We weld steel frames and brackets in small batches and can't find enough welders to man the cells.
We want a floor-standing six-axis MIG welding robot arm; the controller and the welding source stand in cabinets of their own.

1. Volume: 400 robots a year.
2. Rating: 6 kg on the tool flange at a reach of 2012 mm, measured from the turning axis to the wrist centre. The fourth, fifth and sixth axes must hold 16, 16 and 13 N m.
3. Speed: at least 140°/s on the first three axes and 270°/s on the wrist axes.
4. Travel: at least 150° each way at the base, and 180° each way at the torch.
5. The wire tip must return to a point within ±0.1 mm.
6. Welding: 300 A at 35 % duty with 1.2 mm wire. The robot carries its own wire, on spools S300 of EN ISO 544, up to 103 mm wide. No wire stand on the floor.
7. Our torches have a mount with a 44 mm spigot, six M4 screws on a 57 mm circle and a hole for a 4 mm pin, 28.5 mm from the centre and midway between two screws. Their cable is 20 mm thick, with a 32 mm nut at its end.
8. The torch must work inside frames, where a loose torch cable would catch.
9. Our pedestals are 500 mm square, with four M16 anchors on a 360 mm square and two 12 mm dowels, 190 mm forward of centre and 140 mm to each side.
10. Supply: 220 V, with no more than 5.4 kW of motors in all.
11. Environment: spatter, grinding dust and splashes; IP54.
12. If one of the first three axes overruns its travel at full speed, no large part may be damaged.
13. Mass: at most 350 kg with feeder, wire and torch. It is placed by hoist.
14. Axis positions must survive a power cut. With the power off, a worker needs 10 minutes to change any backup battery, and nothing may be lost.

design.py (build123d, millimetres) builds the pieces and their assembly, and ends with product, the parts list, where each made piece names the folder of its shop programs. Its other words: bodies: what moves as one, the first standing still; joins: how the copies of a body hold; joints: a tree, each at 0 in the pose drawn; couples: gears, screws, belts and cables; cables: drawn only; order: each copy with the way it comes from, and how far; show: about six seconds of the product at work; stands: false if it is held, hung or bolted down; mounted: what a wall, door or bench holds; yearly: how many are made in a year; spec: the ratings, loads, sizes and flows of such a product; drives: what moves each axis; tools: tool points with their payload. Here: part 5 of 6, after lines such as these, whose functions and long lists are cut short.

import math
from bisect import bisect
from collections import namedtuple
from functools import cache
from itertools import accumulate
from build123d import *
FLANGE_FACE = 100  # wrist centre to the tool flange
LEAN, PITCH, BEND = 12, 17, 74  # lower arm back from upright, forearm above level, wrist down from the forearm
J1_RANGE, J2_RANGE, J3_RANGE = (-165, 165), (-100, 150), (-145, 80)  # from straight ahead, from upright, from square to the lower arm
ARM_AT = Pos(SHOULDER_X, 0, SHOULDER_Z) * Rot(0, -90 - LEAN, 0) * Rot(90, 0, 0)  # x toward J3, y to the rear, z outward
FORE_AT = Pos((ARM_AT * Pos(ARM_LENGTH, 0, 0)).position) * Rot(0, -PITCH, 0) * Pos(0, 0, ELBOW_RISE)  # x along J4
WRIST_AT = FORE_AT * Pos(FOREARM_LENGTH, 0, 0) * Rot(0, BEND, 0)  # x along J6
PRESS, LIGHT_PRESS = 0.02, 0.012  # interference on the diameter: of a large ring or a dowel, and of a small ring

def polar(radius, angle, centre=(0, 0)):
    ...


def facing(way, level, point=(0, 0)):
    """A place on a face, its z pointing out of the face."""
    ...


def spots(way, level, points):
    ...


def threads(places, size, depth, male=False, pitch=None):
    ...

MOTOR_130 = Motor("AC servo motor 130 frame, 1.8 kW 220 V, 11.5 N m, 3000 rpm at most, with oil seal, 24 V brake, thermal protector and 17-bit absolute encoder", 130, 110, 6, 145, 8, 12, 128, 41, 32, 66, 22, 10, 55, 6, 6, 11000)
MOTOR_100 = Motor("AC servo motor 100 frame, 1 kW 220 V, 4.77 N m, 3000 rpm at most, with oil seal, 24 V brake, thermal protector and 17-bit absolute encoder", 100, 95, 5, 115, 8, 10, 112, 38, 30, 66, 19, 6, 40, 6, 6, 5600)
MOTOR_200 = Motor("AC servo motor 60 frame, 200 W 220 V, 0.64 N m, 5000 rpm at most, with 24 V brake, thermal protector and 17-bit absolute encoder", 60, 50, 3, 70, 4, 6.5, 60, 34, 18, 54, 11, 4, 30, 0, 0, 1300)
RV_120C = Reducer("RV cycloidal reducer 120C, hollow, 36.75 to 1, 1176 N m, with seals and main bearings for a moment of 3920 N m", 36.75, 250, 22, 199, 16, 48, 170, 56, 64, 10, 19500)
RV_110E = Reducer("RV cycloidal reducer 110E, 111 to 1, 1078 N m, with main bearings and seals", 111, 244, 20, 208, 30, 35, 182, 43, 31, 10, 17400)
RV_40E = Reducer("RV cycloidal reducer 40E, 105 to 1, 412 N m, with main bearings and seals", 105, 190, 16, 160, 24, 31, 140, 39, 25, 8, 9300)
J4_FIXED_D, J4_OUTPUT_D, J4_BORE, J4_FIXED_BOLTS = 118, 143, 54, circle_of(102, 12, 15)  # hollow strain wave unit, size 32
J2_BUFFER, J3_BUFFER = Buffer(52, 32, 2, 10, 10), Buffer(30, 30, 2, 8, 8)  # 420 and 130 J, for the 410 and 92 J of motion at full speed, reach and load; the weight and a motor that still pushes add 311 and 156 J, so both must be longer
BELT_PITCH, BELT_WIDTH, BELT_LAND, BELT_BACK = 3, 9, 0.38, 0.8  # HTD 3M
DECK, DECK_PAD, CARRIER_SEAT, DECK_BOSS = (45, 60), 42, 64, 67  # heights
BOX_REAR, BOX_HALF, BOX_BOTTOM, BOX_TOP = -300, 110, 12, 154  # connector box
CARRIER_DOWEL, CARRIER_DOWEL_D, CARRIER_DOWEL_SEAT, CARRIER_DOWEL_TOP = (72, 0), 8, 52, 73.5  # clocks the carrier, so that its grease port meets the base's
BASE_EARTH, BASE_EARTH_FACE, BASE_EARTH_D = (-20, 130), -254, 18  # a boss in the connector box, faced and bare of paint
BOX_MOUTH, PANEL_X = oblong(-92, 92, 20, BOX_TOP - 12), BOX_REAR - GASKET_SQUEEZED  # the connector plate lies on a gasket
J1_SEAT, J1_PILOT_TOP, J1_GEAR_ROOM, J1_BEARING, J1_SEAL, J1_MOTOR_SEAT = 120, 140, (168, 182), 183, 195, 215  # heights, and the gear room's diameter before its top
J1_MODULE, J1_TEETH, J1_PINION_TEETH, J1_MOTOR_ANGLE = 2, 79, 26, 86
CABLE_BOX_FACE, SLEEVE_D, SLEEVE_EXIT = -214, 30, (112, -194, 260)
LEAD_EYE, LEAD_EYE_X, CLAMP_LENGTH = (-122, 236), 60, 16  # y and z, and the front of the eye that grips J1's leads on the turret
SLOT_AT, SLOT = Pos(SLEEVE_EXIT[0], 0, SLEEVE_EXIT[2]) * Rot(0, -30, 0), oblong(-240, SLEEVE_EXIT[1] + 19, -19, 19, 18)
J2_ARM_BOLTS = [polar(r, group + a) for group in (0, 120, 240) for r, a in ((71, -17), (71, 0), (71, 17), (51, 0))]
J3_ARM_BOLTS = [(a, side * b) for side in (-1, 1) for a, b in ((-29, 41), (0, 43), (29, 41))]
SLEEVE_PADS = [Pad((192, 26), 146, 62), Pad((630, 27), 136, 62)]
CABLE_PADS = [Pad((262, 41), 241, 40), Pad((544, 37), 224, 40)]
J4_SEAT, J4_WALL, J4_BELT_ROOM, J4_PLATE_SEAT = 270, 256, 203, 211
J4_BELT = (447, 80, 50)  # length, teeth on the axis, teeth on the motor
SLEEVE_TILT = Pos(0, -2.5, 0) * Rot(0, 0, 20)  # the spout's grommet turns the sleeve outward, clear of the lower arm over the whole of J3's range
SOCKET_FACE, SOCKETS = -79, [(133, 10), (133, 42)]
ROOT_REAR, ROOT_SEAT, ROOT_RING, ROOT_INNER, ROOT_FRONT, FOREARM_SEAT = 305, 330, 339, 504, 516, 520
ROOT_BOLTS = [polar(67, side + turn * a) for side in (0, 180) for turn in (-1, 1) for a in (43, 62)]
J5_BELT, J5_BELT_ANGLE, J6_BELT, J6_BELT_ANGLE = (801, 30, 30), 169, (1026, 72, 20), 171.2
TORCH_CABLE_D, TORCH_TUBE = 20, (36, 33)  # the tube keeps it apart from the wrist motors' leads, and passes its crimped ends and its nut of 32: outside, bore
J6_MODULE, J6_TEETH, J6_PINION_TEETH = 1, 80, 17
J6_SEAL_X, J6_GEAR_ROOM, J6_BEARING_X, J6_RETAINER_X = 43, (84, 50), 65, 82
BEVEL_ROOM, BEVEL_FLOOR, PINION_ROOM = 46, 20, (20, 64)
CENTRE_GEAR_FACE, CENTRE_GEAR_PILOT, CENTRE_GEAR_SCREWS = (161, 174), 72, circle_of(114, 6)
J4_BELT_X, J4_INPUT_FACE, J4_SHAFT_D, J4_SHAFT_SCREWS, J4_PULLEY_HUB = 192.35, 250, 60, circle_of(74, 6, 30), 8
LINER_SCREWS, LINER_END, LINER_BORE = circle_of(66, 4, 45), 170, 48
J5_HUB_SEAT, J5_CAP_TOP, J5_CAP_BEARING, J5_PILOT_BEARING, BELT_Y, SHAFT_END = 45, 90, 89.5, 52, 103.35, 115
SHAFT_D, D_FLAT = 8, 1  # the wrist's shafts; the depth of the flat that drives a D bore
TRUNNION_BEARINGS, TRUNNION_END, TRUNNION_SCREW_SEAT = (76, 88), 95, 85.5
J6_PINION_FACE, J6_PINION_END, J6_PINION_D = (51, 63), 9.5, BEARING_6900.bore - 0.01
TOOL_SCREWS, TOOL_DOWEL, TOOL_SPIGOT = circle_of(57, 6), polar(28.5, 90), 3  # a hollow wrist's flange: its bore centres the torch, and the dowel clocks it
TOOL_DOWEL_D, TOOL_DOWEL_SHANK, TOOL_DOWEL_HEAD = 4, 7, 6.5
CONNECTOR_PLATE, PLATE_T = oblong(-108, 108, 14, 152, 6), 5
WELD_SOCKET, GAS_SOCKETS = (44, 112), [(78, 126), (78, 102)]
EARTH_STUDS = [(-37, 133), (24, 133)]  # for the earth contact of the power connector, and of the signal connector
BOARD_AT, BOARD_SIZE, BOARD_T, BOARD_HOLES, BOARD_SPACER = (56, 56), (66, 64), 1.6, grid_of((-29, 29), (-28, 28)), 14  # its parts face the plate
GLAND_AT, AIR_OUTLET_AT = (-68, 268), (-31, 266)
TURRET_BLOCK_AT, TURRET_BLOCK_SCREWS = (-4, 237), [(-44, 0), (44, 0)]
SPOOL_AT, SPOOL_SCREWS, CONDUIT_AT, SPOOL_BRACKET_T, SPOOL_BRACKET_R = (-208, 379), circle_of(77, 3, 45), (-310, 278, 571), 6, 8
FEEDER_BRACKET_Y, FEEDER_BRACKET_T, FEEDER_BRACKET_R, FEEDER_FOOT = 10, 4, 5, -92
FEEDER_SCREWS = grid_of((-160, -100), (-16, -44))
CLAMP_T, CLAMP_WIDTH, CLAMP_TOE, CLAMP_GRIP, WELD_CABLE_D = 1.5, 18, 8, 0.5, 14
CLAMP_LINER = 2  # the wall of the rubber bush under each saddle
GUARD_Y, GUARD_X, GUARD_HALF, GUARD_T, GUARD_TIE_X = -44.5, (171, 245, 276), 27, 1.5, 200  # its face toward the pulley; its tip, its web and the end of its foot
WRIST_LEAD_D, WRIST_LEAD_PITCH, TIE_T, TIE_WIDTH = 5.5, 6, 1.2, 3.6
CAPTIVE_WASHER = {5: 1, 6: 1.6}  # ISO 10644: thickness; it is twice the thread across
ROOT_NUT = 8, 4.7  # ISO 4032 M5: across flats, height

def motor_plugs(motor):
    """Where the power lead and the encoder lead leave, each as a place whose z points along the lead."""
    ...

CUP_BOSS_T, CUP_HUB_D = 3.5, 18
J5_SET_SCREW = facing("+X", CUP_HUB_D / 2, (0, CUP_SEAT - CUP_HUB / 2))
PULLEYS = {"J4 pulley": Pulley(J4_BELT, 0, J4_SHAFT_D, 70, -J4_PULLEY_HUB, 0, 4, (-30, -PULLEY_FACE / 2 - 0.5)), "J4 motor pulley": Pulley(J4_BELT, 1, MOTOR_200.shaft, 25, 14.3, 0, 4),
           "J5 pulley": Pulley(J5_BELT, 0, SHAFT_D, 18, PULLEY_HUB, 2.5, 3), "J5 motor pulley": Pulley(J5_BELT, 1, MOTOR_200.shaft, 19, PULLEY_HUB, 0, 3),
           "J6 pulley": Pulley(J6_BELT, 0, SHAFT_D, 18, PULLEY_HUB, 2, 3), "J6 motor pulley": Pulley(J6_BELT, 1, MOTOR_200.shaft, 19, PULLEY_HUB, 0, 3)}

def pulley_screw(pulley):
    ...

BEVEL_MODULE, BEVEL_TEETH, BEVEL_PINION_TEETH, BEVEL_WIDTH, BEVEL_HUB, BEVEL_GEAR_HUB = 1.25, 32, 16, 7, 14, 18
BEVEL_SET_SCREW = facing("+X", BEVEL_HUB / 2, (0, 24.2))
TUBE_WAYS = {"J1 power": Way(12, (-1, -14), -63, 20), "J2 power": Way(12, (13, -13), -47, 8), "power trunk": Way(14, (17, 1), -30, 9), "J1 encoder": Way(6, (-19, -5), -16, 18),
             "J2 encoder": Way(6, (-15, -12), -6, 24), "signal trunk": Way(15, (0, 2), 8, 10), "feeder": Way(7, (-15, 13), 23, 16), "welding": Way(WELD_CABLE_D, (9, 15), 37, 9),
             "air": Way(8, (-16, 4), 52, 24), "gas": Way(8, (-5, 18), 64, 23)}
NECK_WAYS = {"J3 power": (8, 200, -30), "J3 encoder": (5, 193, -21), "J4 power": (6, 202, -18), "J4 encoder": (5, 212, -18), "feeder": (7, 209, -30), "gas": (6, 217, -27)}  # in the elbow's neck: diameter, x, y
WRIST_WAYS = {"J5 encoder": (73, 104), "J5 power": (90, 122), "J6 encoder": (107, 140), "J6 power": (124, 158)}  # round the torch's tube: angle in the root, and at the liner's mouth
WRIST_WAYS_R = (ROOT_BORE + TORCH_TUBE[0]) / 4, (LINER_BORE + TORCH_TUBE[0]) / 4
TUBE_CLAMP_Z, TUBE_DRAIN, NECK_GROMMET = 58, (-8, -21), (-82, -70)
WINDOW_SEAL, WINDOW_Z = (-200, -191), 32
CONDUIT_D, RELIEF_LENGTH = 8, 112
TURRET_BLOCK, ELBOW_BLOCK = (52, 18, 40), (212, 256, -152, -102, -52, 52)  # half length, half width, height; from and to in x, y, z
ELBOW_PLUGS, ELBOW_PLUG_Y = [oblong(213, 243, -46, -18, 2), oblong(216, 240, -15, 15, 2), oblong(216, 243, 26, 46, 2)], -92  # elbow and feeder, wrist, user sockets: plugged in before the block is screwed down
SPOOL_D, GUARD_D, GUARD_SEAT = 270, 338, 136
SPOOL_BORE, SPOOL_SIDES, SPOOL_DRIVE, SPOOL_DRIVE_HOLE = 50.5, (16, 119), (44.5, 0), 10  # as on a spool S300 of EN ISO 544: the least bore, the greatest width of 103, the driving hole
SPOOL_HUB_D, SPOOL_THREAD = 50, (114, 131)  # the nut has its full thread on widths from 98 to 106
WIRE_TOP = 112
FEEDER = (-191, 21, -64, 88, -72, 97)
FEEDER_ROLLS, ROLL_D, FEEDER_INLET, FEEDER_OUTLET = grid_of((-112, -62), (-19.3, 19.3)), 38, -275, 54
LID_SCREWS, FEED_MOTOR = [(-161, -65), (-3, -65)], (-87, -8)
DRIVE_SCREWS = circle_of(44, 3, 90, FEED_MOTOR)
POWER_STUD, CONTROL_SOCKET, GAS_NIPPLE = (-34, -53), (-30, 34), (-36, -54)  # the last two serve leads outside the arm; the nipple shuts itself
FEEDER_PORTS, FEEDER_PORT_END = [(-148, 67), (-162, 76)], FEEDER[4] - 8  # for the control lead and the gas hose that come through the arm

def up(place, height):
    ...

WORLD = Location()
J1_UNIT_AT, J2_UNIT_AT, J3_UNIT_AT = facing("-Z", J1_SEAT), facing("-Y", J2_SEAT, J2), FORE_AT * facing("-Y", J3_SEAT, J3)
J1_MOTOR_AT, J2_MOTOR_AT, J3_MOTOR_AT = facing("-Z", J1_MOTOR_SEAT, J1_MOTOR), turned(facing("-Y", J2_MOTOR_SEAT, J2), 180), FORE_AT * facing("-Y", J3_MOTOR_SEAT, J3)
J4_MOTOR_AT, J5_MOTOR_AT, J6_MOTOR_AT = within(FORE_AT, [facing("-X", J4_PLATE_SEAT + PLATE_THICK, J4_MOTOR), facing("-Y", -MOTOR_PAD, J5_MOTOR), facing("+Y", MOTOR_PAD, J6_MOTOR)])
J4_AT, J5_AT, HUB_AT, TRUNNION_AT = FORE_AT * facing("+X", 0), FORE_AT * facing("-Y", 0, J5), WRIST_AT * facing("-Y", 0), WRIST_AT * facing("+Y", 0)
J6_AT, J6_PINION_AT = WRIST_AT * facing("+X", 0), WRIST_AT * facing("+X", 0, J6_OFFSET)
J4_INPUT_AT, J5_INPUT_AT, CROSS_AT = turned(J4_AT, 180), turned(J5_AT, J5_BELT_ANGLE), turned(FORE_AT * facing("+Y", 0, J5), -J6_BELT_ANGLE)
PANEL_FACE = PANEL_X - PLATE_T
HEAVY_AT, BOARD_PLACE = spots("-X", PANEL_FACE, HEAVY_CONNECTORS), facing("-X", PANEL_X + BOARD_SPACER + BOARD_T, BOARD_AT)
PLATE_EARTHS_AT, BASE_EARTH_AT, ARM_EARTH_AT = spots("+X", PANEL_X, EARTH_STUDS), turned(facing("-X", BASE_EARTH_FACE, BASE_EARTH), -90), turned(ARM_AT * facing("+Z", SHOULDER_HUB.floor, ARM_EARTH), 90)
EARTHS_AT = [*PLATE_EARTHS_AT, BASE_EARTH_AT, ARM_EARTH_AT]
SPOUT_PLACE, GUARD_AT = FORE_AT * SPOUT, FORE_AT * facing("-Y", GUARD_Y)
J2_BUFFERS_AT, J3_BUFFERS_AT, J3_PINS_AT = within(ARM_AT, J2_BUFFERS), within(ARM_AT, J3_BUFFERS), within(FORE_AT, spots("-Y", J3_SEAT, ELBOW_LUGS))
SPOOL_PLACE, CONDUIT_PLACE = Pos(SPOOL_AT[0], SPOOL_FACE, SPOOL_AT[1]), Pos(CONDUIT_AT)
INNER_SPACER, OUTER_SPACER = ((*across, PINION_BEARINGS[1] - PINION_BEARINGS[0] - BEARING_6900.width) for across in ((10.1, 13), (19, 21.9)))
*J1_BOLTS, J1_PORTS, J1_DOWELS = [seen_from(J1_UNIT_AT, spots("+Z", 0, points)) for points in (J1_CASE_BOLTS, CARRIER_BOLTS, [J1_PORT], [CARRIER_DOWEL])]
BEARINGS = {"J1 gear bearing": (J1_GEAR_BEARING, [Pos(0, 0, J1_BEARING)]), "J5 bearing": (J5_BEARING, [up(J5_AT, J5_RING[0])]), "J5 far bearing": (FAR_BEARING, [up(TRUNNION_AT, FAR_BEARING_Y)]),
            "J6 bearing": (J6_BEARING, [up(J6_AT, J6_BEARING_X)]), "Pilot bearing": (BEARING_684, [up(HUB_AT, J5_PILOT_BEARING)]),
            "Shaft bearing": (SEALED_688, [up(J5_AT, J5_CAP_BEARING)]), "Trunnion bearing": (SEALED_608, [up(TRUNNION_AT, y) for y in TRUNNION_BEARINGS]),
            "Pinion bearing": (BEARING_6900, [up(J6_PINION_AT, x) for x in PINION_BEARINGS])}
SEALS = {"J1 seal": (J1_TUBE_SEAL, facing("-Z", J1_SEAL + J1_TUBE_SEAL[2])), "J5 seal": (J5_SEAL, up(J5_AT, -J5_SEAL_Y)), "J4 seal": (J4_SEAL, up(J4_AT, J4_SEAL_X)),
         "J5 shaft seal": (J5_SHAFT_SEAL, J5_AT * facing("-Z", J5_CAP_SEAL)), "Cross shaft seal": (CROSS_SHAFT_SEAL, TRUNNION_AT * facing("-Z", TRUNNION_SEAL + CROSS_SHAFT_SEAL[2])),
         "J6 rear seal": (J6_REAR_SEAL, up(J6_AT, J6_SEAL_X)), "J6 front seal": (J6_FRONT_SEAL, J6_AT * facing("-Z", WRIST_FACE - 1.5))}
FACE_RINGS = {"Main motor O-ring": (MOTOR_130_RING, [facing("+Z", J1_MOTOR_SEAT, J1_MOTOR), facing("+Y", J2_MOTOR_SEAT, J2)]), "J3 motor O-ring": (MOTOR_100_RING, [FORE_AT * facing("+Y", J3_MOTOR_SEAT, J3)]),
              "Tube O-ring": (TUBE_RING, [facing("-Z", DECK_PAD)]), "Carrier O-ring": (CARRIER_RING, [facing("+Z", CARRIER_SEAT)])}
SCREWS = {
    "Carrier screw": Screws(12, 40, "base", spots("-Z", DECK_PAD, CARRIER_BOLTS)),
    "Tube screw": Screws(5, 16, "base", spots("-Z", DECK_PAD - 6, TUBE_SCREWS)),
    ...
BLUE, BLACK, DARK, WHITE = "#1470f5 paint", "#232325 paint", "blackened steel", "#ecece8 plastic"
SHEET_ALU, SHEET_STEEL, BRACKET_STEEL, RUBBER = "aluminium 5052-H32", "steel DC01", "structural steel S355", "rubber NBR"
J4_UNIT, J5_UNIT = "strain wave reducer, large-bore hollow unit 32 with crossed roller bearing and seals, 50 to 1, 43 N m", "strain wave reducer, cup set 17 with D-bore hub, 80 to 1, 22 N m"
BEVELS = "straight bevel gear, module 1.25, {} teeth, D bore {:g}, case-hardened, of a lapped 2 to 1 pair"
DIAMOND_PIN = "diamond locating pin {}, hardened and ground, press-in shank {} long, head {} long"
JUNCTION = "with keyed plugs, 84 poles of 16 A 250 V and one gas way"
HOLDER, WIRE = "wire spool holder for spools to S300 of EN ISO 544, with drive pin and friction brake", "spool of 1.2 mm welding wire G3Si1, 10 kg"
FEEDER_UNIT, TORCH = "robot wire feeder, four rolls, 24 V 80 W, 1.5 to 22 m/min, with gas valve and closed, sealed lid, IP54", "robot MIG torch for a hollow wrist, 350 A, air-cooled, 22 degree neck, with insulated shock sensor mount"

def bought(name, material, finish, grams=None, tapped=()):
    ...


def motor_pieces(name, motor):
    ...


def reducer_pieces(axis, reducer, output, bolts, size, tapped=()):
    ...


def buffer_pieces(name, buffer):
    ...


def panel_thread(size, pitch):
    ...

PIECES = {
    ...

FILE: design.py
    **{f"{name} {ring} ring": bought(bearing.name, "steel", "steel", share * bearing.grams) for name, (bearing, _) in BEARINGS.items() for ring, share in (("outer", 0.65), ("inner", 0.35))},
    **{name: bought("rotary shaft seal {} x {} x {}, type A, nbr".format(*sizes), RUBBER, "black rubber") for name, (sizes, _) in SEALS.items()},
    **{name: bought("O-ring {} x {}, NBR".format(*ring), RUBBER, "black rubber") for name, (ring, _) in FACE_RINGS.items()},
    **{name: bought(f"timing pulley HTD 3M, {pulley.belt[1 + pulley.second]} teeth, D bore {pulley.bore}", "aluminium", "aluminium", None,
                    threads([pulley_screw(pulley)], pulley.screw, (pulley.hub_d - pulley.bore) / 2 + D_FLAT)) for name, pulley in PULLEYS.items()},
    **{f"{axis} belt": bought(f"timing belt round-tooth 3 mm, {BELT_WIDTH} wide, endless, {belt[0]} long, {belt[0] // BELT_PITCH} teeth", "rubber", "black rubber") for axis, belt in (("J4", J4_BELT), ("J5", J5_BELT), ("J6", J6_BELT))},
    **motor_pieces("Main motor", MOTOR_130), **motor_pieces("J3 motor", MOTOR_100), **motor_pieces("J4 motor", MOTOR_200), **motor_pieces("Wrist motor", MOTOR_200),
    **reducer_pieces("J1", RV_120C, "carrier", J1_BOLTS[1], 12, threads(spots("+Z", CENTRE_GEAR_FACE[0], CENTRE_GEAR_SCREWS), 6, 13)),
    **reducer_pieces("J2", RV_110E, "output", J2_ARM_BOLTS, 10), **reducer_pieces("J3", RV_40E, "output", J3_ARM_BOLTS, 14),
    "J4 circular spline": bought(J4_UNIT, "steel", "steel", 1400, threads(spots("-Z", J4_SEAT, J4_FIXED_BOLTS), 5, 13)),
    "J4 flexspline": bought(J4_UNIT, "steel", DARK, 1100, threads(spots("+Z", ROOT_SEAT, LINER_SCREWS), 4, 8.5)),
    "J4 wave generator": bought(J4_UNIT, "steel", "steel", 700, threads(spots("-Z", J4_INPUT_FACE, J4_SHAFT_SCREWS), 4, 12)),
    "J5 circular spline": bought(J5_UNIT, "steel", "steel", 75), "J5 flexspline": bought(J5_UNIT, "steel", "steel", 30),
    "J5 wave generator": bought(J5_UNIT, "steel", "steel", 45, threads([J5_SET_SCREW], 3, (CUP_HUB_D - SHAFT_D) / 2 + D_FLAT)),

    "Bevel gear": bought(BEVELS.format(BEVEL_TEETH, J6_PINION_D - PRESS), "steel", "steel"), "Bevel pinion": bought(BEVELS.format(BEVEL_PINION_TEETH, SHAFT_D), "steel", "steel", None, threads([BEVEL_SET_SCREW], 3, (BEVEL_HUB - SHAFT_D) / 2 + D_FLAT)),
    "Inner spacer": bought("bearing spacer {} x {} x {}".format(*INNER_SPACER), "steel", "steel"), "Outer spacer": bought("bearing spacer {} x {} x {}".format(*OUTER_SPACER), "steel", "steel"),
    "End washer": bought("shaft end washer 28 x 6.6 x 2.5", "steel", DARK), "Bevel gear washer": bought("shaft end washer 15 x 5.3 x 2.5, hardened", "steel", DARK), "Torch dowel": bought(DIAMOND_PIN.format(TOOL_DOWEL_D, TOOL_DOWEL_SHANK, TOOL_DOWEL_HEAD), "steel", "steel"), "J5 dowel": {"bought": "ISO2338 5x12"},
    "Forearm dowel": {"bought": "ISO2338 5x12"}, "Carrier dowel": bought(DIAMOND_PIN.format(CARRIER_DOWEL_D, CARRIER_SEAT - CARRIER_DOWEL_SEAT, CARRIER_DOWEL_TOP - CARRIER_SEAT), "steel", "steel"), "Cable tie": {**bought("cable tie 3.6 x 140, nylon, 180 N", "PA6", WHITE, 0.7), "flexible": True},
    "Root nut": bought("hexagon nut M5, class 12, with captive hardened washer", "steel", DARK, None, threads([Pos(0, 0, CAPTIVE_WASHER[5] + ROOT_NUT[1])], 5, CAPTIVE_WASHER[5] + ROOT_NUT[1])),
    **buffer_pieces("Stop", J2_BUFFER), **buffer_pieces("J3 stop", J3_BUFFER), "Board spacer": bought("spacer sleeve 6 x 3.2 x 14", "PA6", WHITE),
    "Heavy connector": bought("heavy-duty bulkhead connector, size 16B, modular: 6 poles of 40 A, 24 of 10 A and earth, 250 V, keyed, two locking levers", "aluminium", "#6f7276 paint", 330),
    "Signal connector": bought("heavy-duty bulkhead connector, size 16B, 72 poles and earth, 10 A 250 V, keyed, two locking levers", "aluminium", "#6f7276 paint", 330),
    "Welding socket": bought("welding lead panel socket 35-50, 400 A, insulated", "brass", "black plastic", 90, panel_thread(20, 1.5)),
    "Gas socket": bought("push-in bulkhead fitting M12 for 8 mm hose", "brass", "brass", 25, panel_thread(12, 1.5)),
    "Cable gland": bought("nylon cable gland M32 for 13 to 18 mm", "PA6", WHITE, 34, panel_thread(32, 1.5)), "Air outlet": bought("push-in bulkhead fitting M12 for 8 mm hose, nylon", "PA6", WHITE, 2, panel_thread(12, 1.5)),
    "Earth lock washer": bought("serrated lock washer DIN 6798 A 4.3", "steel", "zinc steel"), "Earth lug": bought("ring terminal M4 for 2.5 mm2", "copper", "tin"),
    "J1 cable clamp": bought("split cable clamp insert for a 52 bore, ten ways", RUBBER, "black rubber"), "Neck grommet": bought("split grommet 40 x 28, six ways", RUBBER, "black rubber"),
    "Window seal": bought("split cable entry seal 150 x 24, ten ways", RUBBER, "black rubber"), "Sleeve grommet": bought("split grommet, angled 20 degrees, for a 44 hole and a 30 sleeve", RUBBER, "black rubber"),
    "Turret grommet": bought("split grommet for a 38 slot and a 30 sleeve", RUBBER, "black rubber"), "J4 lead clamp": bought("split cable clamp insert for a 54 bore, five ways", RUBBER, "black rubber"),
    "Sleeve liner": bought("split rubber liner for a saddle clamp, 30 x 34 x 22", RUBBER, "black rubber"), "Cable liner": bought("split rubber liner for a saddle clamp, 14 x 18 x 22", RUBBER, "black rubber"),
    "Turret junction block": bought(f"modular junction block, sealed to IP67, {JUNCTION}", "PA6", "grey plastic", 220),
    "Elbow junction block": bought(f"modular junction block on a foot, {JUNCTION}", "PA6", "grey plastic", 260),
    "User socket": bought("panel socket M12, 5 poles, 24 V 2 A", "PA6", "#4a4a4c plastic", 8, panel_thread(12, 1.5)),
    "Conduit end": bought("wire conduit end with bend relief, M12", "PA6", "black plastic", 45, panel_thread(12, 1.5)),
    "Spool spindle": bought(HOLDER, "steel", DARK, 750, threads(spots("-Y", 0, SPOOL_SCREWS), 6, 11) + threads([facing("+Y", GUARD_SEAT + 18)], 12, 18, True)),
    "Spool hub": bought(HOLDER, "PA6", "black plastic", 240, threads([facing("+Y", SPOOL_THREAD[1])], 48, SPOOL_THREAD[1] - SPOOL_THREAD[0], True, 2)),
    "Spool nut": bought("spool nut M48 x 2", "PA6", "black plastic", 28, threads([facing("+Y", SPOOL_SIDES[1] + 9)], 48, 9, False, 2)),
    "Spool": bought(WIRE, "PS", "#0c0c10 plastic", 550), "Wire coil": bought(WIRE, "steel", "copper", 10000),
    "Spool guard": bought("spool dust cover, 338 across", "PP", WHITE), "Guard nut": bought("lobed hand nut M12", "PA6", "black plastic", 20, threads([Pos(0, 0, 14)], 12, 14)),
    "Feeder case": bought(FEEDER_UNIT, "ABS", BLACK, 1700, threads(spots("-Z", FEEDER_FOOT, FEEDER_SCREWS), 6, 14) + threads(spots("-Y", FEEDER[2], LID_SCREWS), 4, 9)
                          + threads([facing("-X", FEEDER[0], GAS_NIPPLE)], 10, 10, pitch=1)),
    "Feeder lid": bought(FEEDER_UNIT, "ABS", BLACK, 200),
    "Feeder drive": bought(FEEDER_UNIT, "aluminium", "aluminium", 2500, threads(spots("+Y", FEEDER[3] - 3, DRIVE_SCREWS), 5, 9)),
    "Gas nipple": bought(FEEDER_UNIT, "brass", "brass", 30, threads([facing("-X", FEEDER[0], GAS_NIPPLE)], 10, 8, True, 1)),
    "Torch mount": bought(TORCH, "aluminium", BLACK, 330), "Torch cable stud": bought(TORCH, "brass", "black plastic", 200), "Torch cable nut": bought(TORCH, "brass", "brass", 190),
    "Shock sensor": bought(TORCH, "aluminium", BLACK, 340), "Sensor band": bought(TORCH, "brass", "brass", 70), "Torch neck": bought(TORCH, "brass", "brass", 260),
    "Gas nozzle": bought(TORCH, "copper", "copper", 50), "Contact tip": bought(TORCH, "copper", "copper", 25)}


# ---------------------------------------------------------------- what moves as one
def one(*names):
    """Copies by name; a name without a number is the first copy."""
    return [name if name.rpartition("-")[2].isdigit() else name + "-1" for name in names]


def many(name, count=None):
    return [f"{name}-{k + 1}" for k in range(count or len(SCREWS[name].places))]


def motor_case(name, k=1):
    return [f"{name} {part}-{k}" for part in ("stator", "brake", "encoder", "seal") if f"{name} {part}" in PIECES]


def bearing(name, k=1):
    return [f"{name} outer ring-{k}", f"{name} inner ring-{k}"]


FEEDER_PARTS = one("Feeder case", "Feeder lid", "Feeder drive", "Gas nipple")
TORCH_PARTS = one("Torch mount", "Torch cable stud", "Torch cable nut", "Shock sensor", "Sensor band", "Torch neck", "Gas nozzle", "Contact tip")
BODIES = {
    "base": one("Base", "Cable tube", "J1 reducer carrier", "Connector plate", "Welding socket", "Battery board", "Carrier dowel", "J1 cable clamp", "Window seal", "Tube O-ring", "Carrier O-ring",
                "Tube guard", "Connector gasket", "Heavy connector", "Signal connector", "Battery gasket", "Battery cover") + many("Gas socket", 2) + many("Board spacer", 4) + many("Earth lock washer", 3) + many("Earth lug", 3),
    "turret": one("Turret", "J1 reducer case", "J1 O-ring", "J1 seal", "J1 gear bearing outer ring", "J1 cable clamp-2", "Tub lid", "Turret grommet", "J2 reducer case", "J2 O-ring", "Cable plate", "Cable gland", "Air outlet", "Turret junction block",
                  "Spool bracket", "Conduit end", "Spool spindle", "Spool guard", "Guard nut", "J1 stop pin") + motor_case("Main motor") + motor_case("Main motor", 2) + many("Main motor O-ring", 2),
    "J1 gear": one("Centre gear", "J1 reducer input", "J1 gear bearing inner ring"),
    "J1 rotor": one("Main motor rotor", "J1 pinion", "End washer"),
    "spool": one("Spool hub", "Spool", "Wire coil", "Spool nut"),
    "J2 rotor": one("Main motor rotor-2", "J2 reducer input"),
    "lower arm": one("Lower arm", "J2 reducer output", "J3 reducer output", "Earth lock washer-4", "Earth lug-4")
    + [copy for name in ("Sleeve clamp", "Cable clamp", "Sleeve liner", "Cable liner", "Stop plate", "Stop buffer", "J3 stop plate", "J3 stop buffer") for copy in many(name, 2)],
    "elbow": one("Elbow housing", "J3 reducer case", "J3 O-ring", "J3 motor O-ring", "J4 circular spline", "Motor plate", "J4 belt", "Elbow junction block", "Side cover", "Rear cover", "Cable guide", "Feeder bracket", "Neck grommet", "Sleeve grommet",
                 "Lead guard", "Cable tie", "Side gasket", "Rear gasket", "J4 seal") + many("User socket", 2) + many("J3 stop pin", 2) + motor_case("J3 motor") + motor_case("J4 motor") + FEEDER_PARTS,
    "J3 rotor": one("J3 motor rotor", "J3 reducer input"),
    "J4 input": one("J4 wave generator", "J4 shaft", "J4 pulley"),
    "J4 rotor": one("J4 motor rotor", "J4 motor pulley"),
    "forearm": one("Forearm", "Forearm root", "Root cover", "J4 flexspline", "J4 liner", "Near cover", "Far cover", "Motor plate-2", "Motor plate-3", "J5 belt", "J6 belt", "J5 housing", "J5 cap", "J5 circular spline", "J5 seal",
                   "J5 bearing outer ring", "J5 far bearing outer ring", "Shaft bearing outer ring", "J5 shaft seal", "Channel seal", "Root gasket", "Forearm dowel", "Torch tube", "J4 lead clamp")
    + many("Cover gasket", 2) + many("Root nut", len(ROOT_BOLTS)) + motor_case("Wrist motor") + motor_case("Wrist motor", 2),
    "J5 input": one("J5 shaft", "J5 wave generator", "J5 pulley", "Pilot bearing inner ring", "Shaft bearing inner ring"),
    "J5 rotor": one("Wrist motor rotor", "J5 motor pulley"),
    "J6 rotor": one("Wrist motor rotor-2", "J6 motor pulley"),
    "wrist": one("Wrist housing", "J5 hub", "J5 seal sleeve", "J5 flexspline", "Trunnion", "Tower cap", "Tower gasket", "J6 retainer", "J6 rear seal", "J6 front seal", "J5 bearing inner ring", "J5 far bearing inner ring",
                 "Pilot bearing outer ring", "J6 bearing outer ring", "Outer spacer", "Pinion cartridge", "Cross shaft seal") + many("Trunnion bearing outer ring", 2) + many("Pinion bearing outer ring", 3) + many("J5 dowel", 2),
    "cross shaft": one("Cross shaft", "Bevel pinion", "J6 pulley") + many("Trunnion bearing inner ring", 2),
    "J6 pinion": one("J6 pinion", "Bevel gear", "Bevel gear washer", "Inner spacer") + many("Pinion bearing inner ring", 3),
    "flange": one("Tool flange", "Ring gear", "J6 bearing inner ring", "Torch dowel") + TORCH_PARTS}
BODIES = {body: copies + [copy for name, row in SCREWS.items() if row.body == body for copy in many(name)] for body, copies in BODIES.items()}
# The outer rings of the J1 gear's bearing and of J5's far one float in seats of H7. The other rings also get retaining compound, and the crossed roller bearings and the bevel pair are shimmed at assembly; neither is drawn
PRESSED = [("J1 seal", "Turret"), ("J4 seal", "Cable guide"), ("J5 seal", "Forearm"), ("J5 shaft seal", "J5 cap"), ("Cross shaft seal", "Trunnion"), ("J6 rear seal", "Wrist housing"), ("J6 front seal", "J6 retainer"),
           ("J1 gear bearing inner ring", "Centre gear"), ("J5 far bearing inner ring", "Trunnion"), ("Pilot bearing outer ring", "J5 hub"), ("Shaft bearing outer ring", "J5 cap"),
           ("Trunnion bearing outer ring-1", "Trunnion"), ("Trunnion bearing outer ring-2", "Trunnion"), *((ring, "Pinion cartridge") for ring in many("Pinion bearing outer ring", 3)),
           ("Bevel gear", "J6 pinion"), ("Carrier dowel", "Base"), ("Main motor seal", "Main motor stator"), ("Main motor seal-2", "Main motor stator-2"), ("J3 motor seal", "J3 motor stator"),
           ("Torch dowel", "Tool flange"), ("J5 dowel-1", "J5 hub"), ("J5 dowel-2", "J5 hub"), ("Forearm dowel", "Forearm root"), ("Tube guard", "Cable tube"),
           ("J1 cable clamp", "Cable tube"), ("J1 cable clamp-2", "Turret"), ("Window seal", "Base"), ("Turret grommet", "Turret"), ("Neck grommet", "Elbow housing"), ("Sleeve grommet", "Side cover"),
           ("Channel seal", "Forearm"), ("J4 lead clamp", "Forearm root"), ("Torch tube", "J4 lead clamp"), ("Torch tube", "Channel seal")]
JOINS = [[*one(*pair), "press"] for pair in PRESSED] + [[f"{name} liner-{k}", f"{name} clamp-{k}", "clamp"] for name in ("Sleeve", "Cable") for k in (1, 2)]
JOINS += [[f"{name} buffer-{k}", f"{name} plate-{k}", "glue"] for name in ("Stop", "J3 stop") for k in (1, 2)]  # bonded by their maker


# ---------------------------------------------------------------- joints and drives
def point(place, *at):
    return [round(v, 4) for v in (place * Pos(*at)).position]


def way(place, sign=1):
    return [round(sign * v, 6) for v in (up(place, 1).position - place.position)]


def hinge(name, on, moves, place, sign=1, **more):
    return {"name": name, "type": "hinge", "on": on, "moves": moves, "at": point(place, 0, 0, 0), "axis": way(place, sign), **more}


def span(low, high, drawn):
    """A range measured from the robot's zero, for a joint that stands at drawn."""
    return [low - drawn, high - drawn]


# J3's range is that against the lower arm; the controller also keeps the forearm between -165 and 245 degrees to the ground
JOINTS = [
    hinge("J1", "base", "turret", J1_UNIT_AT, -1, range=span(*J1_RANGE, 0)), hinge("J2", "turret", "lower arm", J2_UNIT_AT, -1, range=span(*J2_RANGE, -LEAN)),
    hinge("J3", "lower arm", "elbow", J3_UNIT_AT, -1, range=span(*J3_RANGE, LEAN - PITCH)), hinge("J4", "elbow", "forearm", up(J4_AT, ROOT_SEAT), range=span(-190, 190, 0)),
    hinge("J5", "forearm", "wrist", J5_AT, -1, range=span(-105, 105, BEND)), hinge("J6", "wrist", "flange", up(J6_AT, J6_BEARING_X), range=span(-210, 210, 0)),
    hinge("J1 gear", "turret", "J1 gear", Pos(0, 0, J1_BEARING)), hinge("J1 rotor", "turret", "J1 rotor", J1_MOTOR_AT, -1), hinge("J2 rotor", "turret", "J2 rotor", J2_MOTOR_AT, -1),
    hinge("J3 rotor", "elbow", "J3 rotor", J3_MOTOR_AT, -1), hinge("J4 input", "elbow", "J4 input", up(J4_AT, J4_SEAT)), hinge("J4 rotor", "elbow", "J4 rotor", J4_MOTOR_AT, -1),
    hinge("J5 input", "forearm", "J5 input", up(J5_AT, J5_CAP_BEARING), -1), hinge("J5 rotor", "forearm", "J5 rotor", J5_MOTOR_AT, -1), hinge("J6 pinion", "wrist", "J6 pinion", up(J6_PINION_AT, BEVEL_FLOOR)),
    hinge("cross shaft", "wrist", "cross shaft", up(CROSS_AT, TRUNNION_BEARINGS[1])), hinge("J6 rotor", "forearm", "J6 rotor", J6_MOTOR_AT),
    hinge("spool", "turret", "spool", SPOOL_PLACE * facing("+Y", SPOOL_SIDES[0]), holds_by=one("Spool hub", "Spool spindle"))]


def couple(follows, drive, between, **more):
    return {"follows": follows, "drive": drive, "between": one(*between), **more}


COUPLES = [
    couple("J1 gear", "J1", ("J1 reducer input", "J1 reducer carrier"), ratio=RV_120C.ratio, unit=True), couple("J1 rotor", "J1 gear", ("J1 pinion", "Centre gear"), ratio=-J1_TEETH / J1_PINION_TEETH),
    couple("J2 rotor", "J2", ("J2 reducer input", "J2 reducer output"), ratio=RV_110E.ratio, unit=True), couple("J3 rotor", "J3", ("J3 reducer input", "J3 reducer output"), ratio=-RV_40E.ratio, unit=True),
    couple("J4 input", "J4", ("J4 wave generator", "J4 flexspline"), ratio=-50, unit=True), couple("J4 rotor", "J4 input", ("J4 motor pulley", "J4 pulley"), belt="J4 belt-1"),
    couple("J5 input", "J5", ("J5 wave generator", "J5 flexspline"), ratio=-80, unit=True), couple("J5 rotor", "J5 input", ("J5 motor pulley", "J5 pulley"), belt="J5 belt-1"),
    couple("J6 pinion", "J6", ("J6 pinion", "Ring gear"), ratio=-J6_TEETH / J6_PINION_TEETH), couple("cross shaft", "J6 pinion", ("Bevel pinion", "Bevel gear"), ratio=-BEVEL_TEETH / BEVEL_PINION_TEETH),
    couple("J6 rotor", "cross shaft", ("J6 motor pulley", "J6 pulley"), belt="J6 belt-1")]


def drive(joint, motor, k, rated, peak, speed, **more):
    return {"joint": joint, "by": [f"{motor} stator-{k}", f"{motor} rotor-{k}"], "rated": rated, "peak": peak, "speed": speed, "brake": True, **more}


# Each rating is the lesser of what the motor gives through its gearing and what the gearing bears; the drivers limit the current to it.
DRIVES = [drive("J1", "Main motor", 1, 980, 2400, 160), drive("J2", "Main motor", 2, 1020, 2550, 160), drive("J3", "J3 motor", 1, 400, 1030, 169),
          drive("J4", "J4 motor", 1, 41, 92, 301), drive("J5", "Wrist motor", 1, 22, 43, 338), drive("J6", "Wrist motor", 2, 18, 30, 535, **{"with": "J5"})]


# ---------------------------------------------------------------- cables
def route(d, finish, *legs, radius=None):
    """A cable along corners, each rounded as far as its neighbours allow, or to radius. A leg is a body, a place, and corners seen from that place."""
    corners = [(body, (place * Pos(*p)).position) for body, place, *points in legs for p in points]
    runs = [b - a for (_, a), (_, b) in zip(corners, corners[1:])]
    bends = [0, *(math.tan(math.radians(a.get_angle(b)) / 2) for a, b in zip(runs, runs[1:])), 0]
    rows = [(*corners[0], runs[0])]
    for k, (body, corner) in enumerate(corners[1:-1], 1):
        a, b = runs[k - 1].normalized(), runs[k].normalized()
        if bends[k] < 1e-4:
            rows.append((body, corner, a))
            continue
        r = min(radius or 4 * d, runs[k - 1].length / (bends[k - 1] + bends[k]), runs[k].length / (bends[k] + bends[k + 1]))
        middle = [(body, corner + (b - a).normalized() * r * (math.hypot(1, bends[k]) - 1), a + b)] if bends[k] > 0.5 else []
        rows += [(body, corner - a * r * bends[k], a), *middle, (body, corner + b * r * bends[k], b)]
    rows.append((*corners[-1], runs[-1]))
    rows = [row for row, after in zip(rows, rows[1:]) if (row[1] - after[1]).length > 3] + rows[-1:]
    return {"d": d, "finish": finish, "through": [[body, [round(v, 1) for v in at], [round(v, 4) for v in along.normalized()]] for body, at, along in rows]}


def to_plug(body, place, motor, k, lead):
    """The last straight into a motor's power plug (0) or encoder plug (1)."""
    return body, place * motor_plugs(motor)[k], (0, 0, lead), (0, 0, 0)


LOOP_TOP, LOOP_X, LOOP_R = 382, 124, 62  # the bundle's bow from J1's tube to the eye: 660 are free to twist, 250 degrees a metre at the end of the range


def riser(name, finish, start, *legs, beyond=(), radius=LOOP_R):
    """A lead from the connector plate under the deck, up through J1's tube, over the bow and through the eye, straight on to the x of the next corners, and on."""
    (d, (a, b), lane, low), (_, y, z) = TUBE_WAYS[name], start
    eye = LEAD_EYE[0] + a, LEAD_EYE[1] - b
    return route(d, finish, ("base", WORLD, start, (BOX_REAR + 47 - 0.4 * max(0, 80 - z), y, z), (BOX_REAR + 64 + 0.7 * max(0, 80 - z), lane, WINDOW_Z), (WINDOW_SEAL[0], lane, WINDOW_Z), (-160, lane, WINDOW_Z),
                             (-100, lane, low), (a, b, low), (a, b, min(low + 3.2 * d, TUBE_CLAMP_Z)), (a, b, TUBE_CLAMP_Z + CLAMP_LENGTH)),
                 ("turret", WORLD, (a, b, LOOP_TOP - a), (LOOP_X - a, b, LOOP_TOP - a), (LOOP_X - a, b, eye[1]), (LOOP_X - a, *eye), (LEAD_EYE_X, *eye), (LEAD_EYE_X - CLAMP_LENGTH, *eye), (beyond[0][0], *eye), *beyond), *legs, radius=radius)


def from_elbow(name, finish, start, turn, *legs):
    """A lead from the elbow's junction block down through the neck, and on."""
    (d, *lane), (x, z) = NECK_WAYS[name], start
    return route(d, finish, ("elbow", FORE_AT, (x, ELBOW_PLUG_Y, z), (x, -56, z), (*lane, -58), (*lane, turn)), *legs)


def through_j4(name, *corners):
    """From the elbow's junction block along the guard, in a loop to the liner's mouth, beside the torch's tube to the clamp in the root, and up into the motors' room."""
    k, (y, top), mouth = list(WRIST_WAYS).index(name), *map(polar, WRIST_WAYS_R, WRIST_WAYS[name])
    z, turn, lane = (1.5 - k) * WRIST_LEAD_PITCH, 112 + k * WRIST_LEAD_PITCH, GUARD_Y - GUARD_T - WRIST_LEAD_D / 2
    return [("elbow", FORE_AT, (228, ELBOW_PLUG_Y, z), (228, lane, z), (GUARD_TIE_X, lane, z), (turn, lane, z), (turn, *mouth), (LINER_END, *mouth)),
            ("forearm", FORE_AT, (ROOT_INNER - 30, y, top), (ROOT_INNER + CLAMP_LENGTH, y, top), (557, y, top), (557, y, corners[0]), *corners[1:])]


def earth_lead(lug, *corners):
    """From an earth contact of a connector into the barrel of a lug."""
    return route(EARTH_D, EARTH_FINISH, ("base", WORLD, *corners), ("base", lug, LUG_END))


EARTH_D, EARTH_FINISH, LUG_END = 3.5, "green-yellow plastic", (0, -16, 3.3)  # 2.5 mm2
PLUG_X, FITTING_X, BLOCK_Y, LEAD_FINISH, GAS_FINISH = PANEL_FACE + 16, PANEL_FACE + 9, CABLE_BOX_FACE + TURRET_BLOCK[2], "black rubber", "#3d78c8 plastic"
SLEEVE_CLAMPS, CABLE_CLAMPS = ([(pad.centre[0] + x, pad.centre[1], pad.top + d / 2 + CLAMP_LINER) for pad in pads for x in (-30, 42)] for pads, d in ((SLEEVE_PADS, SLEEVE_D), (CABLE_PADS, WELD_CABLE_D)))
SLEEVE_TO_ELBOW = [("lower arm", ARM_AT, *SLEEVE_CLAMPS, (734, 14, 200)), ("elbow", FORE_AT, (34, -254, -202), (80, -222, -128)), ("elbow", SPOUT_PLACE * SLEEVE_TILT, (-32, 0, 0), (0, 0, 0), (14, 0, 0), (24, 0, 0)), ("elbow", FORE_AT, (ELBOW_BLOCK[0], -126, -36))]
CABLES = [
    riser("J1 power", LEAD_FINISH, (PLUG_X, -73, 108), to_plug("turret", J1_MOTOR_AT, MOTOR_130, 0, 66), beyond=[(4, -88, 320), (154, -62, 290)]),
    riser("J1 encoder", LEAD_FINISH, (PLUG_X, -17, 110), to_plug("turret", J1_MOTOR_AT, MOTOR_130, 1, 60), beyond=[(-8, -98, 314), (180, -66, 344), (158, 80, 328)]),
    riser("J2 power", LEAD_FINISH, (PLUG_X, -59, 108), to_plug("turret", J2_MOTOR_AT, MOTOR_130, 0, 76), beyond=[(2, -66, 308), (162, -54, 330), (158, 50, 332), (100, 48, 390), (94, 50, 440), (10, 100, 448)]),
    riser("J2 encoder", LEAD_FINISH, (PLUG_X, -8, 110), to_plug("turret", J2_MOTOR_AT, MOTOR_130, 1, 94), beyond=[(-6, -76, 324), (166, -66, 318), (154, 70, 324), (100, 72, 376), (84, 76, 434), (30, 172, 466)]),
    riser("power trunk", LEAD_FINISH, (PLUG_X, -58, 51), beyond=[(-36, BLOCK_Y, 242)]),
    riser("signal trunk", LEAD_FINISH, (PLUG_X, -2, 52), beyond=[(-20, BLOCK_Y, 228)]),
    riser("feeder", LEAD_FINISH, (PLUG_X, 2, 104), beyond=[(18, BLOCK_Y, 224)]),
    riser("gas", GAS_FINISH, (FITTING_X, *GAS_SOCKETS[0]), beyond=[(6, BLOCK_Y, 224)]),
    riser("air", GAS_FINISH, (FITTING_X, *GAS_SOCKETS[1]), beyond=[(18, -176, 262), (AIR_OUTLET_AT[0], -176, AIR_OUTLET_AT[1]), (AIR_OUTLET_AT[0], CABLE_BOX_FACE - PLATE_T + 9, AIR_OUTLET_AT[1])]),
    riser("welding", LEAD_FINISH, (FITTING_X - 1, *WELD_SOCKET), ("turret", WORLD, (GLAND_AT[0], CABLE_BOX_FACE - 24, GLAND_AT[1]), (GLAND_AT[0], -288, GLAND_AT[1]), (40, -288, 283), (116, -270, 322), (146, -258, 390)),
          ("lower arm", ARM_AT, (90, 17, 252), *CABLE_CLAMPS[:2], (377, 36, 245), (452, 42, 237), *CABLE_CLAMPS[2:], (635, 18, 230), (711, -6, 264)),
          ("elbow", FORE_AT, (36, -310, -176), (78, -276, -82), (78, -88, -82), (78, -42, -82), (6, -40, -83)), beyond=[(GLAND_AT[0], -160, GLAND_AT[1])], radius=400),  # 50 mm2; it bows round J3's stop, out of the lower arm's sweep
    route(3, LEAD_FINISH, ("base", BOARD_PLACE, (-26, 14, BOARD_T + 3), (-44, 14, BOARD_T + 3), (-44, 14, -28)), ("base", WORLD, (PLUG_X + 32, 0, 66), (PLUG_X, 0, 66))),  # encoder battery
    earth_lead(PLATE_EARTHS_AT[0], (PLUG_X, -56, 74), (PLUG_X + 20, -56, 74), (PLUG_X + 20, -37, 56), (PANEL_X + 3.3, -37, 60)),  # protective earth: power connector to plate,
    earth_lead(BASE_EARTH_AT, (PLUG_X, -66, 120), (PLUG_X + 8, -66, 120), (BASE_EARTH_FACE - 3.3, -66, BASE_EARTH[1])),  # power connector to base,
    earth_lead(PLATE_EARTHS_AT[1], (PLUG_X, 4, 92), (PLUG_X + 20, 4, 92), (PLUG_X + 20, 17, 70), (PANEL_X + 3.3, 17, 72), (PANEL_X + 3.3, EARTH_STUDS[1][0], 100)),  # and signal connector to plate
    route(SLEEVE_D, "#4a4a46 rubber", ("turret", WORLD, (TURRET_BLOCK_AT[0] + TURRET_BLOCK[0], SLEEVE_EXIT[1], TURRET_BLOCK_AT[1])), ("turret", SLOT_AT, (-46, SLEEVE_EXIT[1], 0), (64, SLEEVE_EXIT[1], 0)),
          ("turret", WORLD, (208, -208, 372), (218, -208, 445)), ("lower arm", ARM_AT, (60, -17, 186), (120, 14, 166)), *SLEEVE_TO_ELBOW, radius=400),  # the upper arm's harness in its sleeve
    route(EARTH_D, EARTH_FINISH, ("lower arm", ARM_EARTH_AT, LUG_END, (0, -32, LUG_END[2])), *SLEEVE_TO_ELBOW, radius=400),  # the lower arm's earth, on in that sleeve
    from_elbow("J3 power", LEAD_FINISH, (218, -33), -116, ("elbow", FORE_AT, (200, 98, -116)), to_plug("elbow", J3_MOTOR_AT, MOTOR_100, 0, 54)),
    from_elbow("J3 encoder", LEAD_FINISH, (216, -25), -104, ("elbow", FORE_AT, (193, 169, -104)), to_plug("elbow", J3_MOTOR_AT, MOTOR_100, 1, 60)),
    from_elbow("J4 power", LEAD_FINISH, (224, -25), -104, ("elbow", FORE_AT, (202, 113, -104), (260, 113, -44), (359, 113, -44)), to_plug("elbow", J4_MOTOR_AT, MOTOR_200, 0, 22)),
    from_elbow("J4 encoder", LEAD_FINISH, (232, -25), -104, ("elbow", FORE_AT, (212, 137, -104), (260, 137, -44), (359, 137, -44)), to_plug("elbow", J4_MOTOR_AT, MOTOR_200, 1, 22)),
    from_elbow("feeder", LEAD_FINISH, (228, -36), -114, ("elbow", FORE_AT, (209, 8, -114), (209, 48, -132), (90, 67, -135), (*FEEDER_PORTS[0], -135), (*FEEDER_PORTS[0], FEEDER_PORT_END))),
    from_elbow("gas", GAS_FINISH, (237, -36), -106, ("elbow", FORE_AT, (217, 10, -106), (217, 62, -140), (90, 76, -135), (*FEEDER_PORTS[1], -135), (*FEEDER_PORTS[1], FEEDER_PORT_END))),
    *(route(4, LEAD_FINISH, ("elbow", FORE_AT, (224 + k * 10, ELBOW_PLUG_Y, 32 + k * 6), (224 + k * 10, -54 + k * 12, 32 + k * 6), (162, -54 + k * 16, 32 + k * 10), (x, -56 + k * 18, z), (x, SOCKET_FACE + 9, z))) for k, (x, z) in enumerate(SOCKETS)),  # user signals
    route(WRIST_LEAD_D, LEAD_FINISH, *through_j4("J5 encoder", 109, (650, 64, 109)), to_plug("forearm", J5_MOTOR_AT, MOTOR_200, 1, 29)),
    route(WRIST_LEAD_D, LEAD_FINISH, *through_j4("J5 power", 102, (642, 56, 102)), to_plug("forearm", J5_MOTOR_AT, MOTOR_200, 0, 21)),
    route(WRIST_LEAD_D, LEAD_FINISH, *through_j4("J6 encoder", 62, (558, -70, 86)), to_plug("forearm", J6_MOTOR_AT, MOTOR_200, 1, 31)),
    route(WRIST_LEAD_D, LEAD_FINISH, *through_j4("J6 power", 50, (543, -60, 78)), to_plug("forearm", J6_MOTOR_AT, MOTOR_200, 0, 22)),
    route(TORCH_CABLE_D, LEAD_FINISH, ("elbow", FORE_AT, (FEEDER_OUTLET, 0, 0), (LINER_END, 0, 0)), ("forearm", FORE_AT, (590, 0, 0), (684, 0, 21), (772, 0, 21), (880, 0, 70), (975, 0, 34)), ("wrist", WRIST_AT, (0, 0, 0)), ("flange", WRIST_AT, (FLANGE_FACE + 4, 0, 0)), radius=80),  # torch cable: current, wire, gas, shock sensor
    route(CONDUIT_D, "black plastic", ("turret", WORLD, (*CONDUIT_AT[:2], CONDUIT_AT[2] + RELIEF_LENGTH), (*CONDUIT_AT[:2], 780), (-348, 360, 900), (-444, 540, 981), (-600, 700, 1023), (-752, 730, 1046), (-803, 600, 1138)),
          ("elbow", WORLD, (-743, 360, 1220), (-602, 110, 1298)), ("elbow", FORE_AT, (-440, 0, 0), (FEEDER_INLET, 0, 0)), radius=900),  # wire conduit, long enough for the arm at full stretch

    route(1.2, "copper", ("turret", WORLD, (SPOOL_AT[0] - WIRE_TOP - 0.6, CONDUIT_AT[1], SPOOL_AT[1] + 6), (*CONDUIT_AT[:2], CONDUIT_AT[2] - 30), (*CONDUIT_AT[:2], CONDUIT_AT[2] - 9)), radius=300)]  # welding wire


# ---------------------------------------------------------------- order of assembly
def put(names, place=None, travel=0):
    """Pieces, or a group, that come in against the z of a place (from its back, if travel is negative)."""
    names = [names] if isinstance(names, str) else names
    step = {"put": [name if name[0] == "@" else one(name)[0] for name in names]}
    return {**step, "from": way(place, math.copysign(1, travel)), "travel": abs(travel)} if travel else step


def put_aside(copy, place, travel, at):
    """One of a circle of pieces, which comes in toward the circle's axis and then along it."""
    return {"put": [copy], "path": [point(Rot(*place.orientation), *move) for move in ((0, 0, travel), (2 * at[0], 2 * at[1], 0))]}


def fasten(*names):
    return [put(many(name), SCREWS[name].places[0], SCREWS[name].length + 3) for name in names]


def fasten_singly(name):
    """Screws that don't all point the same way."""
    return [put(copy, place, SCREWS[name].length + 3) for copy, place in zip(many(name), SCREWS[name].places)]


def buffers(name, places):
    return [put([f"{name} plate-{k}", f"{name} buffer-{k}"], place, 14) for k, place in enumerate(places, 1)]


def earth(k, travel):
    return [put(f"{name}-{k}", EARTHS_AT[k - 1], travel) for name in ("Earth lock washer", "Earth lug")]


def laid_in(name, how):
    return {"put": one(name), "in_place": how}


def group(name, steps, place, travel):
    return [{"group": name, "steps": steps}, put("@" + name, place, travel)]


def belt_motor(axis, name, k, plate, place):
    return [put(motor_case(name, k) + [f"{name} rotor-{k}"]), put(f"Motor plate-{plate}", place, 35), *fasten(f"{axis} motor screw"), put(f"{axis} motor pulley", place, 30), *fasten(f"{axis} motor pulley screw")]


def rv_unit(axis, output):
    return [put([f"{axis} reducer {part}" for part in ("case", output, "input")]), laid_in(f"{axis} O-ring", "opened")]


NEAR, REAR = facing("-Y", 0), facing("-X", 0)
TURRET_STEPS = [
    put("Turret"), put("J1 seal", WORLD, -100),
    *group("J1 reducer", [*rv_unit("J1", "carrier"), *group("centre gear", [put("Centre gear"), put(bearing("J1 gear bearing"), WORLD, 12)], WORLD, 15), *fasten("Centre gear screw")], WORLD, -90),
    *fasten("J1 case screw"), put("J1 stop pin", WORLD, 135), *fasten("Stop screw"), *fasten("J1 grease plug", "J2 grease plug"), put("J1 cable clamp-2", REAR, -20), put("Turret grommet", NEAR, 45)]
WRIST_STEPS = [
    put("Wrist housing"), put("J6 rear seal", J6_AT, 60), *fasten_singly("J6 grease plug"),
    *group("pinion", [put("Pinion cartridge"), put(bearing("Pinion bearing", 3), J6_AT, -34), put(bearing("Pinion bearing", 2), J6_AT, -28),
                      put(["Inner spacer", "Outer spacer"], J6_AT, -25), put(bearing("Pinion bearing"), J6_AT, -12), put("J6 pinion", J6_AT, 45)], J6_AT, -95),
    *group("flange", [put("Ring gear"), put(bearing("J6 bearing"), J6_AT, 20), put("Tool flange", J6_AT, 10), *fasten("Ring gear screw"), put("Torch dowel", J6_AT, 12)], J6_AT, 55),
    *fasten("Keeper screw"), put("Bevel gear", J6_AT, -65), put("Bevel gear washer", J6_AT, -40), *fasten("Bevel gear screw"),
    *group("retainer", [put("J6 retainer"), put("J6 front seal", J6_AT, -18)], J6_AT, 32), *fasten("Retainer screw"), put("Tower gasket", J6_AT, -10), put("Tower cap", J6_AT, -10), *fasten("Tower cap screw")]
FOREARM_STEPS = [
    put("Forearm"), *group("root", [put("Forearm root"), put("Forearm dowel", J4_AT, 12), put("J4 lead clamp", J4_AT, 25)], J4_AT, -15), *fasten("Forearm screw"),
    {"put": one("Channel seal"), "path": [point(Rot(0, -PITCH, 0), 30, 0, 0), point(Rot(0, -PITCH, 0), 0, 0, -70)]},
    put("J5 seal", NEAR, 70), *group("wrist", WRIST_STEPS, J4_AT, 160),
    put("J5 seal sleeve", NEAR, 70), put(bearing("J5 bearing"), NEAR, 62), *group("hub", [put("J5 hub"), put(bearing("Pilot bearing"), NEAR, 12), put(many("J5 dowel", 2), NEAR, -8)], NEAR, 78), *fasten("J5 hub screw"),
    put("J5 flexspline", NEAR, 50), *fasten("Flexspline screw"), put("J5 housing", NEAR, 52), *fasten("J5 housing screw"), put("J5 circular spline", NEAR, 28),
    *group("J5 input", [put("J5 shaft"), put("J5 wave generator", NEAR, -42), *fasten("Wave generator screw")], NEAR, 55),
    *group("J5 cap", [put("J5 cap"), put(bearing("Shaft bearing"), NEAR, -18), put("J5 shaft seal", NEAR, -12)], NEAR, 40), *fasten("J5 cap screw", "J5 grease plug"), put("J5 pulley", NEAR, 25), *fasten("J5 pulley screw"),
    *group("trunnion", [put("Trunnion"), put(bearing("J5 far bearing"), NEAR, 20), put(bearing("Trunnion bearing"), NEAR, 12), put("Cross shaft seal", NEAR, -14), put(bearing("Trunnion bearing", 2), NEAR, -10),
                        *group("cross shaft", [put("Cross shaft"), put("Bevel pinion", NEAR, 18), *fasten("Bevel pinion screw")], NEAR, 45)], NEAR, -45),
    *fasten("Trunnion screw"), put("J6 pulley", NEAR, -25), *fasten("J6 pulley screw"),
    *group("J5 motor", belt_motor("J5", "Wrist motor", 1, 2, J5_MOTOR_AT), NEAR, 140), laid_in("J5 belt", "wound"), *fasten("J5 plate screw"),
    *group("J6 motor", belt_motor("J6", "Wrist motor", 2, 3, J6_MOTOR_AT), NEAR, -140), laid_in("J6 belt", "wound"), *fasten("J6 plate screw"),
    *group("J4 reducer", [put(["J4 circular spline", "J4 flexspline", "J4 wave generator"]), put("J4 shaft", J4_AT, -10), *fasten("J4 shaft screw"), put("J4 liner", J4_AT, 170), *fasten("Liner screw")], J4_AT, -40),
    *fasten("Root screw"), *(put_aside(copy, J4_AT, 12, at) for copy, at in zip(many("Root nut", len(ROOT_BOLTS)), ROOT_BOLTS))]
ELBOW_STEPS = [
    put("Elbow housing"), {"put": one("Neck grommet"), "path": [point(Rot(0, -PITCH, 0), 0, 0, 45), [0, -110, 0]]}, *group("J3 reducer", rv_unit("J3", "output"), NEAR, 110), *fasten("J3 case screw"),
    put(many("J3 stop pin", 2), NEAR, 45), *fasten("J3 stop screw", "J3 grease plug"), put("J3 motor O-ring", NEAR, -5), put(motor_case("J3 motor") + ["J3 motor rotor"], NEAR, -50), *fasten("J3 motor screw", "J3 draw screw"),
    *group("J4 motor", belt_motor("J4", "J4 motor", 1, 1, J4_MOTOR_AT), J4_AT, 35), *fasten("J4 plate screw")]
ORDER = [
    put("Base"), put("Tube O-ring", WORLD, -10), put("Carrier O-ring", WORLD, 10), put("Carrier dowel", WORLD, 20), put("Cable tube", WORLD, -200), *fasten("Tube screw", "J1 inlet plug"),
    put("J1 cable clamp", WORLD, -70), put("Window seal", REAR, 115), *earth(3, 90), *fasten("Base earth screw"),
    *group("turret", TURRET_STEPS, WORLD, 175), *fasten("Carrier screw"), put("Tube guard", WORLD, 15), put("Main motor O-ring", WORLD, 5), put("Main motor O-ring-2", NEAR, -5),
    *group("J1 motor", [put(motor_case("Main motor") + ["Main motor rotor"]), put("J1 pinion", WORLD, -50), put("End washer", WORLD, -5), *fasten("J1 pinion screw")], WORLD, 75), *fasten("J1 motor screw"),
    *group("J2 reducer", rv_unit("J2", "output"), NEAR, 110), *fasten("J2 case screw"), put(motor_case("Main motor", 2) + ["Main motor rotor-2"], NEAR, -65), *fasten("J2 motor screw", "J2 draw screw"),
    *group("lower arm", [put("Lower arm"), *buffers("Stop", J2_BUFFERS_AT), *buffers("J3 stop", J3_BUFFERS_AT), *earth(4, 50), *fasten("Arm earth screw")], NEAR, 30),
    *fasten("J2 arm screw"), *group("elbow", ELBOW_STEPS, NEAR, -20), *fasten("J3 arm screw", "Arm grease plug"),
    *group("forearm", FOREARM_STEPS, J4_AT, 145), *fasten("J4 unit screw"), put("J4 pulley", J4_AT, -60), *fasten("J4 pulley screw"), laid_in("J4 belt", "wound"),
    put("Lead guard", NEAR, 60), laid_in("Cable tie", "threaded"), put("Elbow junction block", NEAR, 25), *fasten("Elbow block screw"),
    put("Torch tube", J4_AT, -500), put(many("Sleeve liner", 2), NEAR, 90), put(many("Sleeve clamp", 2), NEAR, 90), *fasten("Sleeve clamp screw"),
    put(many("Cable liner", 2), NEAR, 20), put(many("Cable clamp", 2), NEAR, 20), *fasten("Cable clamp screw"), put("Tub lid", WORLD, 10), *fasten("Tub lid screw"), put("Connector gasket", REAR, 10),
    *group("connector plate", [put("Connector plate"), put(["Heavy connector", "Signal connector", "Welding socket"] + many("Gas socket", 2), REAR, 22), *fasten("Connector screw"),
                               *earth(1, 10), *earth(2, 10), *fasten("Earth screw"),
                               put(many("Board spacer", 4), REAR, -16), put("Battery board", REAR, -20), *fasten("Board screw")], REAR, 40), *fasten("Connector plate screw"),
    put("Battery gasket", REAR, 10), put("Battery cover", REAR, 10), *fasten("Battery cover screw"),
    *group("cable plate", [put("Cable plate"), put(["Cable gland", "Air outlet"], NEAR, 12), put("Turret junction block", NEAR, -10), *fasten("Turret block screw")], NEAR, 45), *fasten("Cable plate screw"),
    put("Root gasket", NEAR, 10), put("Root cover", NEAR, 10), *fasten("Root cover screw"), put("Cover gasket", NEAR, 20), put("Near cover", NEAR, 25), *fasten("Near cover screw"),
    put("Cover gasket-2", NEAR, -20), put("Far cover", NEAR, -25), *fasten("Far cover screw"), put("Side gasket", NEAR, 60), put("Side cover", NEAR, 60), *fasten("Side cover screw"), put("Sleeve grommet", SPOUT_PLACE * REAR, 18),
    put("Rear gasket", J4_AT, -65),
    *group("rear cover", [put("Rear cover"), put(many("User socket", 2), NEAR, 12), *group("guide", [put("Cable guide"), put("J4 seal", J4_AT, 10)], J4_AT, -12), *fasten("Guide screw")], J4_AT, -65), *fasten("Rear cover screw"),
    *group("feeder", [put(FEEDER_PARTS), *fasten("Feeder drive screw", "Feeder lid screw"), put("Feeder bracket", FORE_AT, -10), *fasten("Feeder screw")], J4_AT, -20), *fasten("Feeder bracket screw"),
    *group("spool bracket", [put("Spool bracket"), put("Conduit end", WORLD, 12), put(["Spool spindle", "Spool hub"], NEAR, -10), *fasten("Spindle screw")], NEAR, -15), *fasten("Spool bracket screw"),
    put(["Spool", "Wire coil"], NEAR, -145), put("Spool nut", NEAR, -40), put("Spool guard", NEAR, -145), put("Guard nut", NEAR, -18), put(TORCH_PARTS, J6_AT, 15),
    *(put_aside(copy, J6_AT, 34, at) for copy, at in zip(many("Torch screw"), TOOL_SCREWS))]

product = {
    "name": "Six-axis MIG welding robot, 6 kg at 2012 mm",
    "yearly": 400,
    "pieces": PIECES,
    "bodies": BODIES,
    "joins": JOINS,
    "joints": JOINTS,
    "couples": COUPLES,
    "drives": DRIVES,
    "tools": [{"on": "Tool flange-1", "at": point(WRIST_AT, FLANGE_FACE, 0, 0), "payload_kg": 6}],
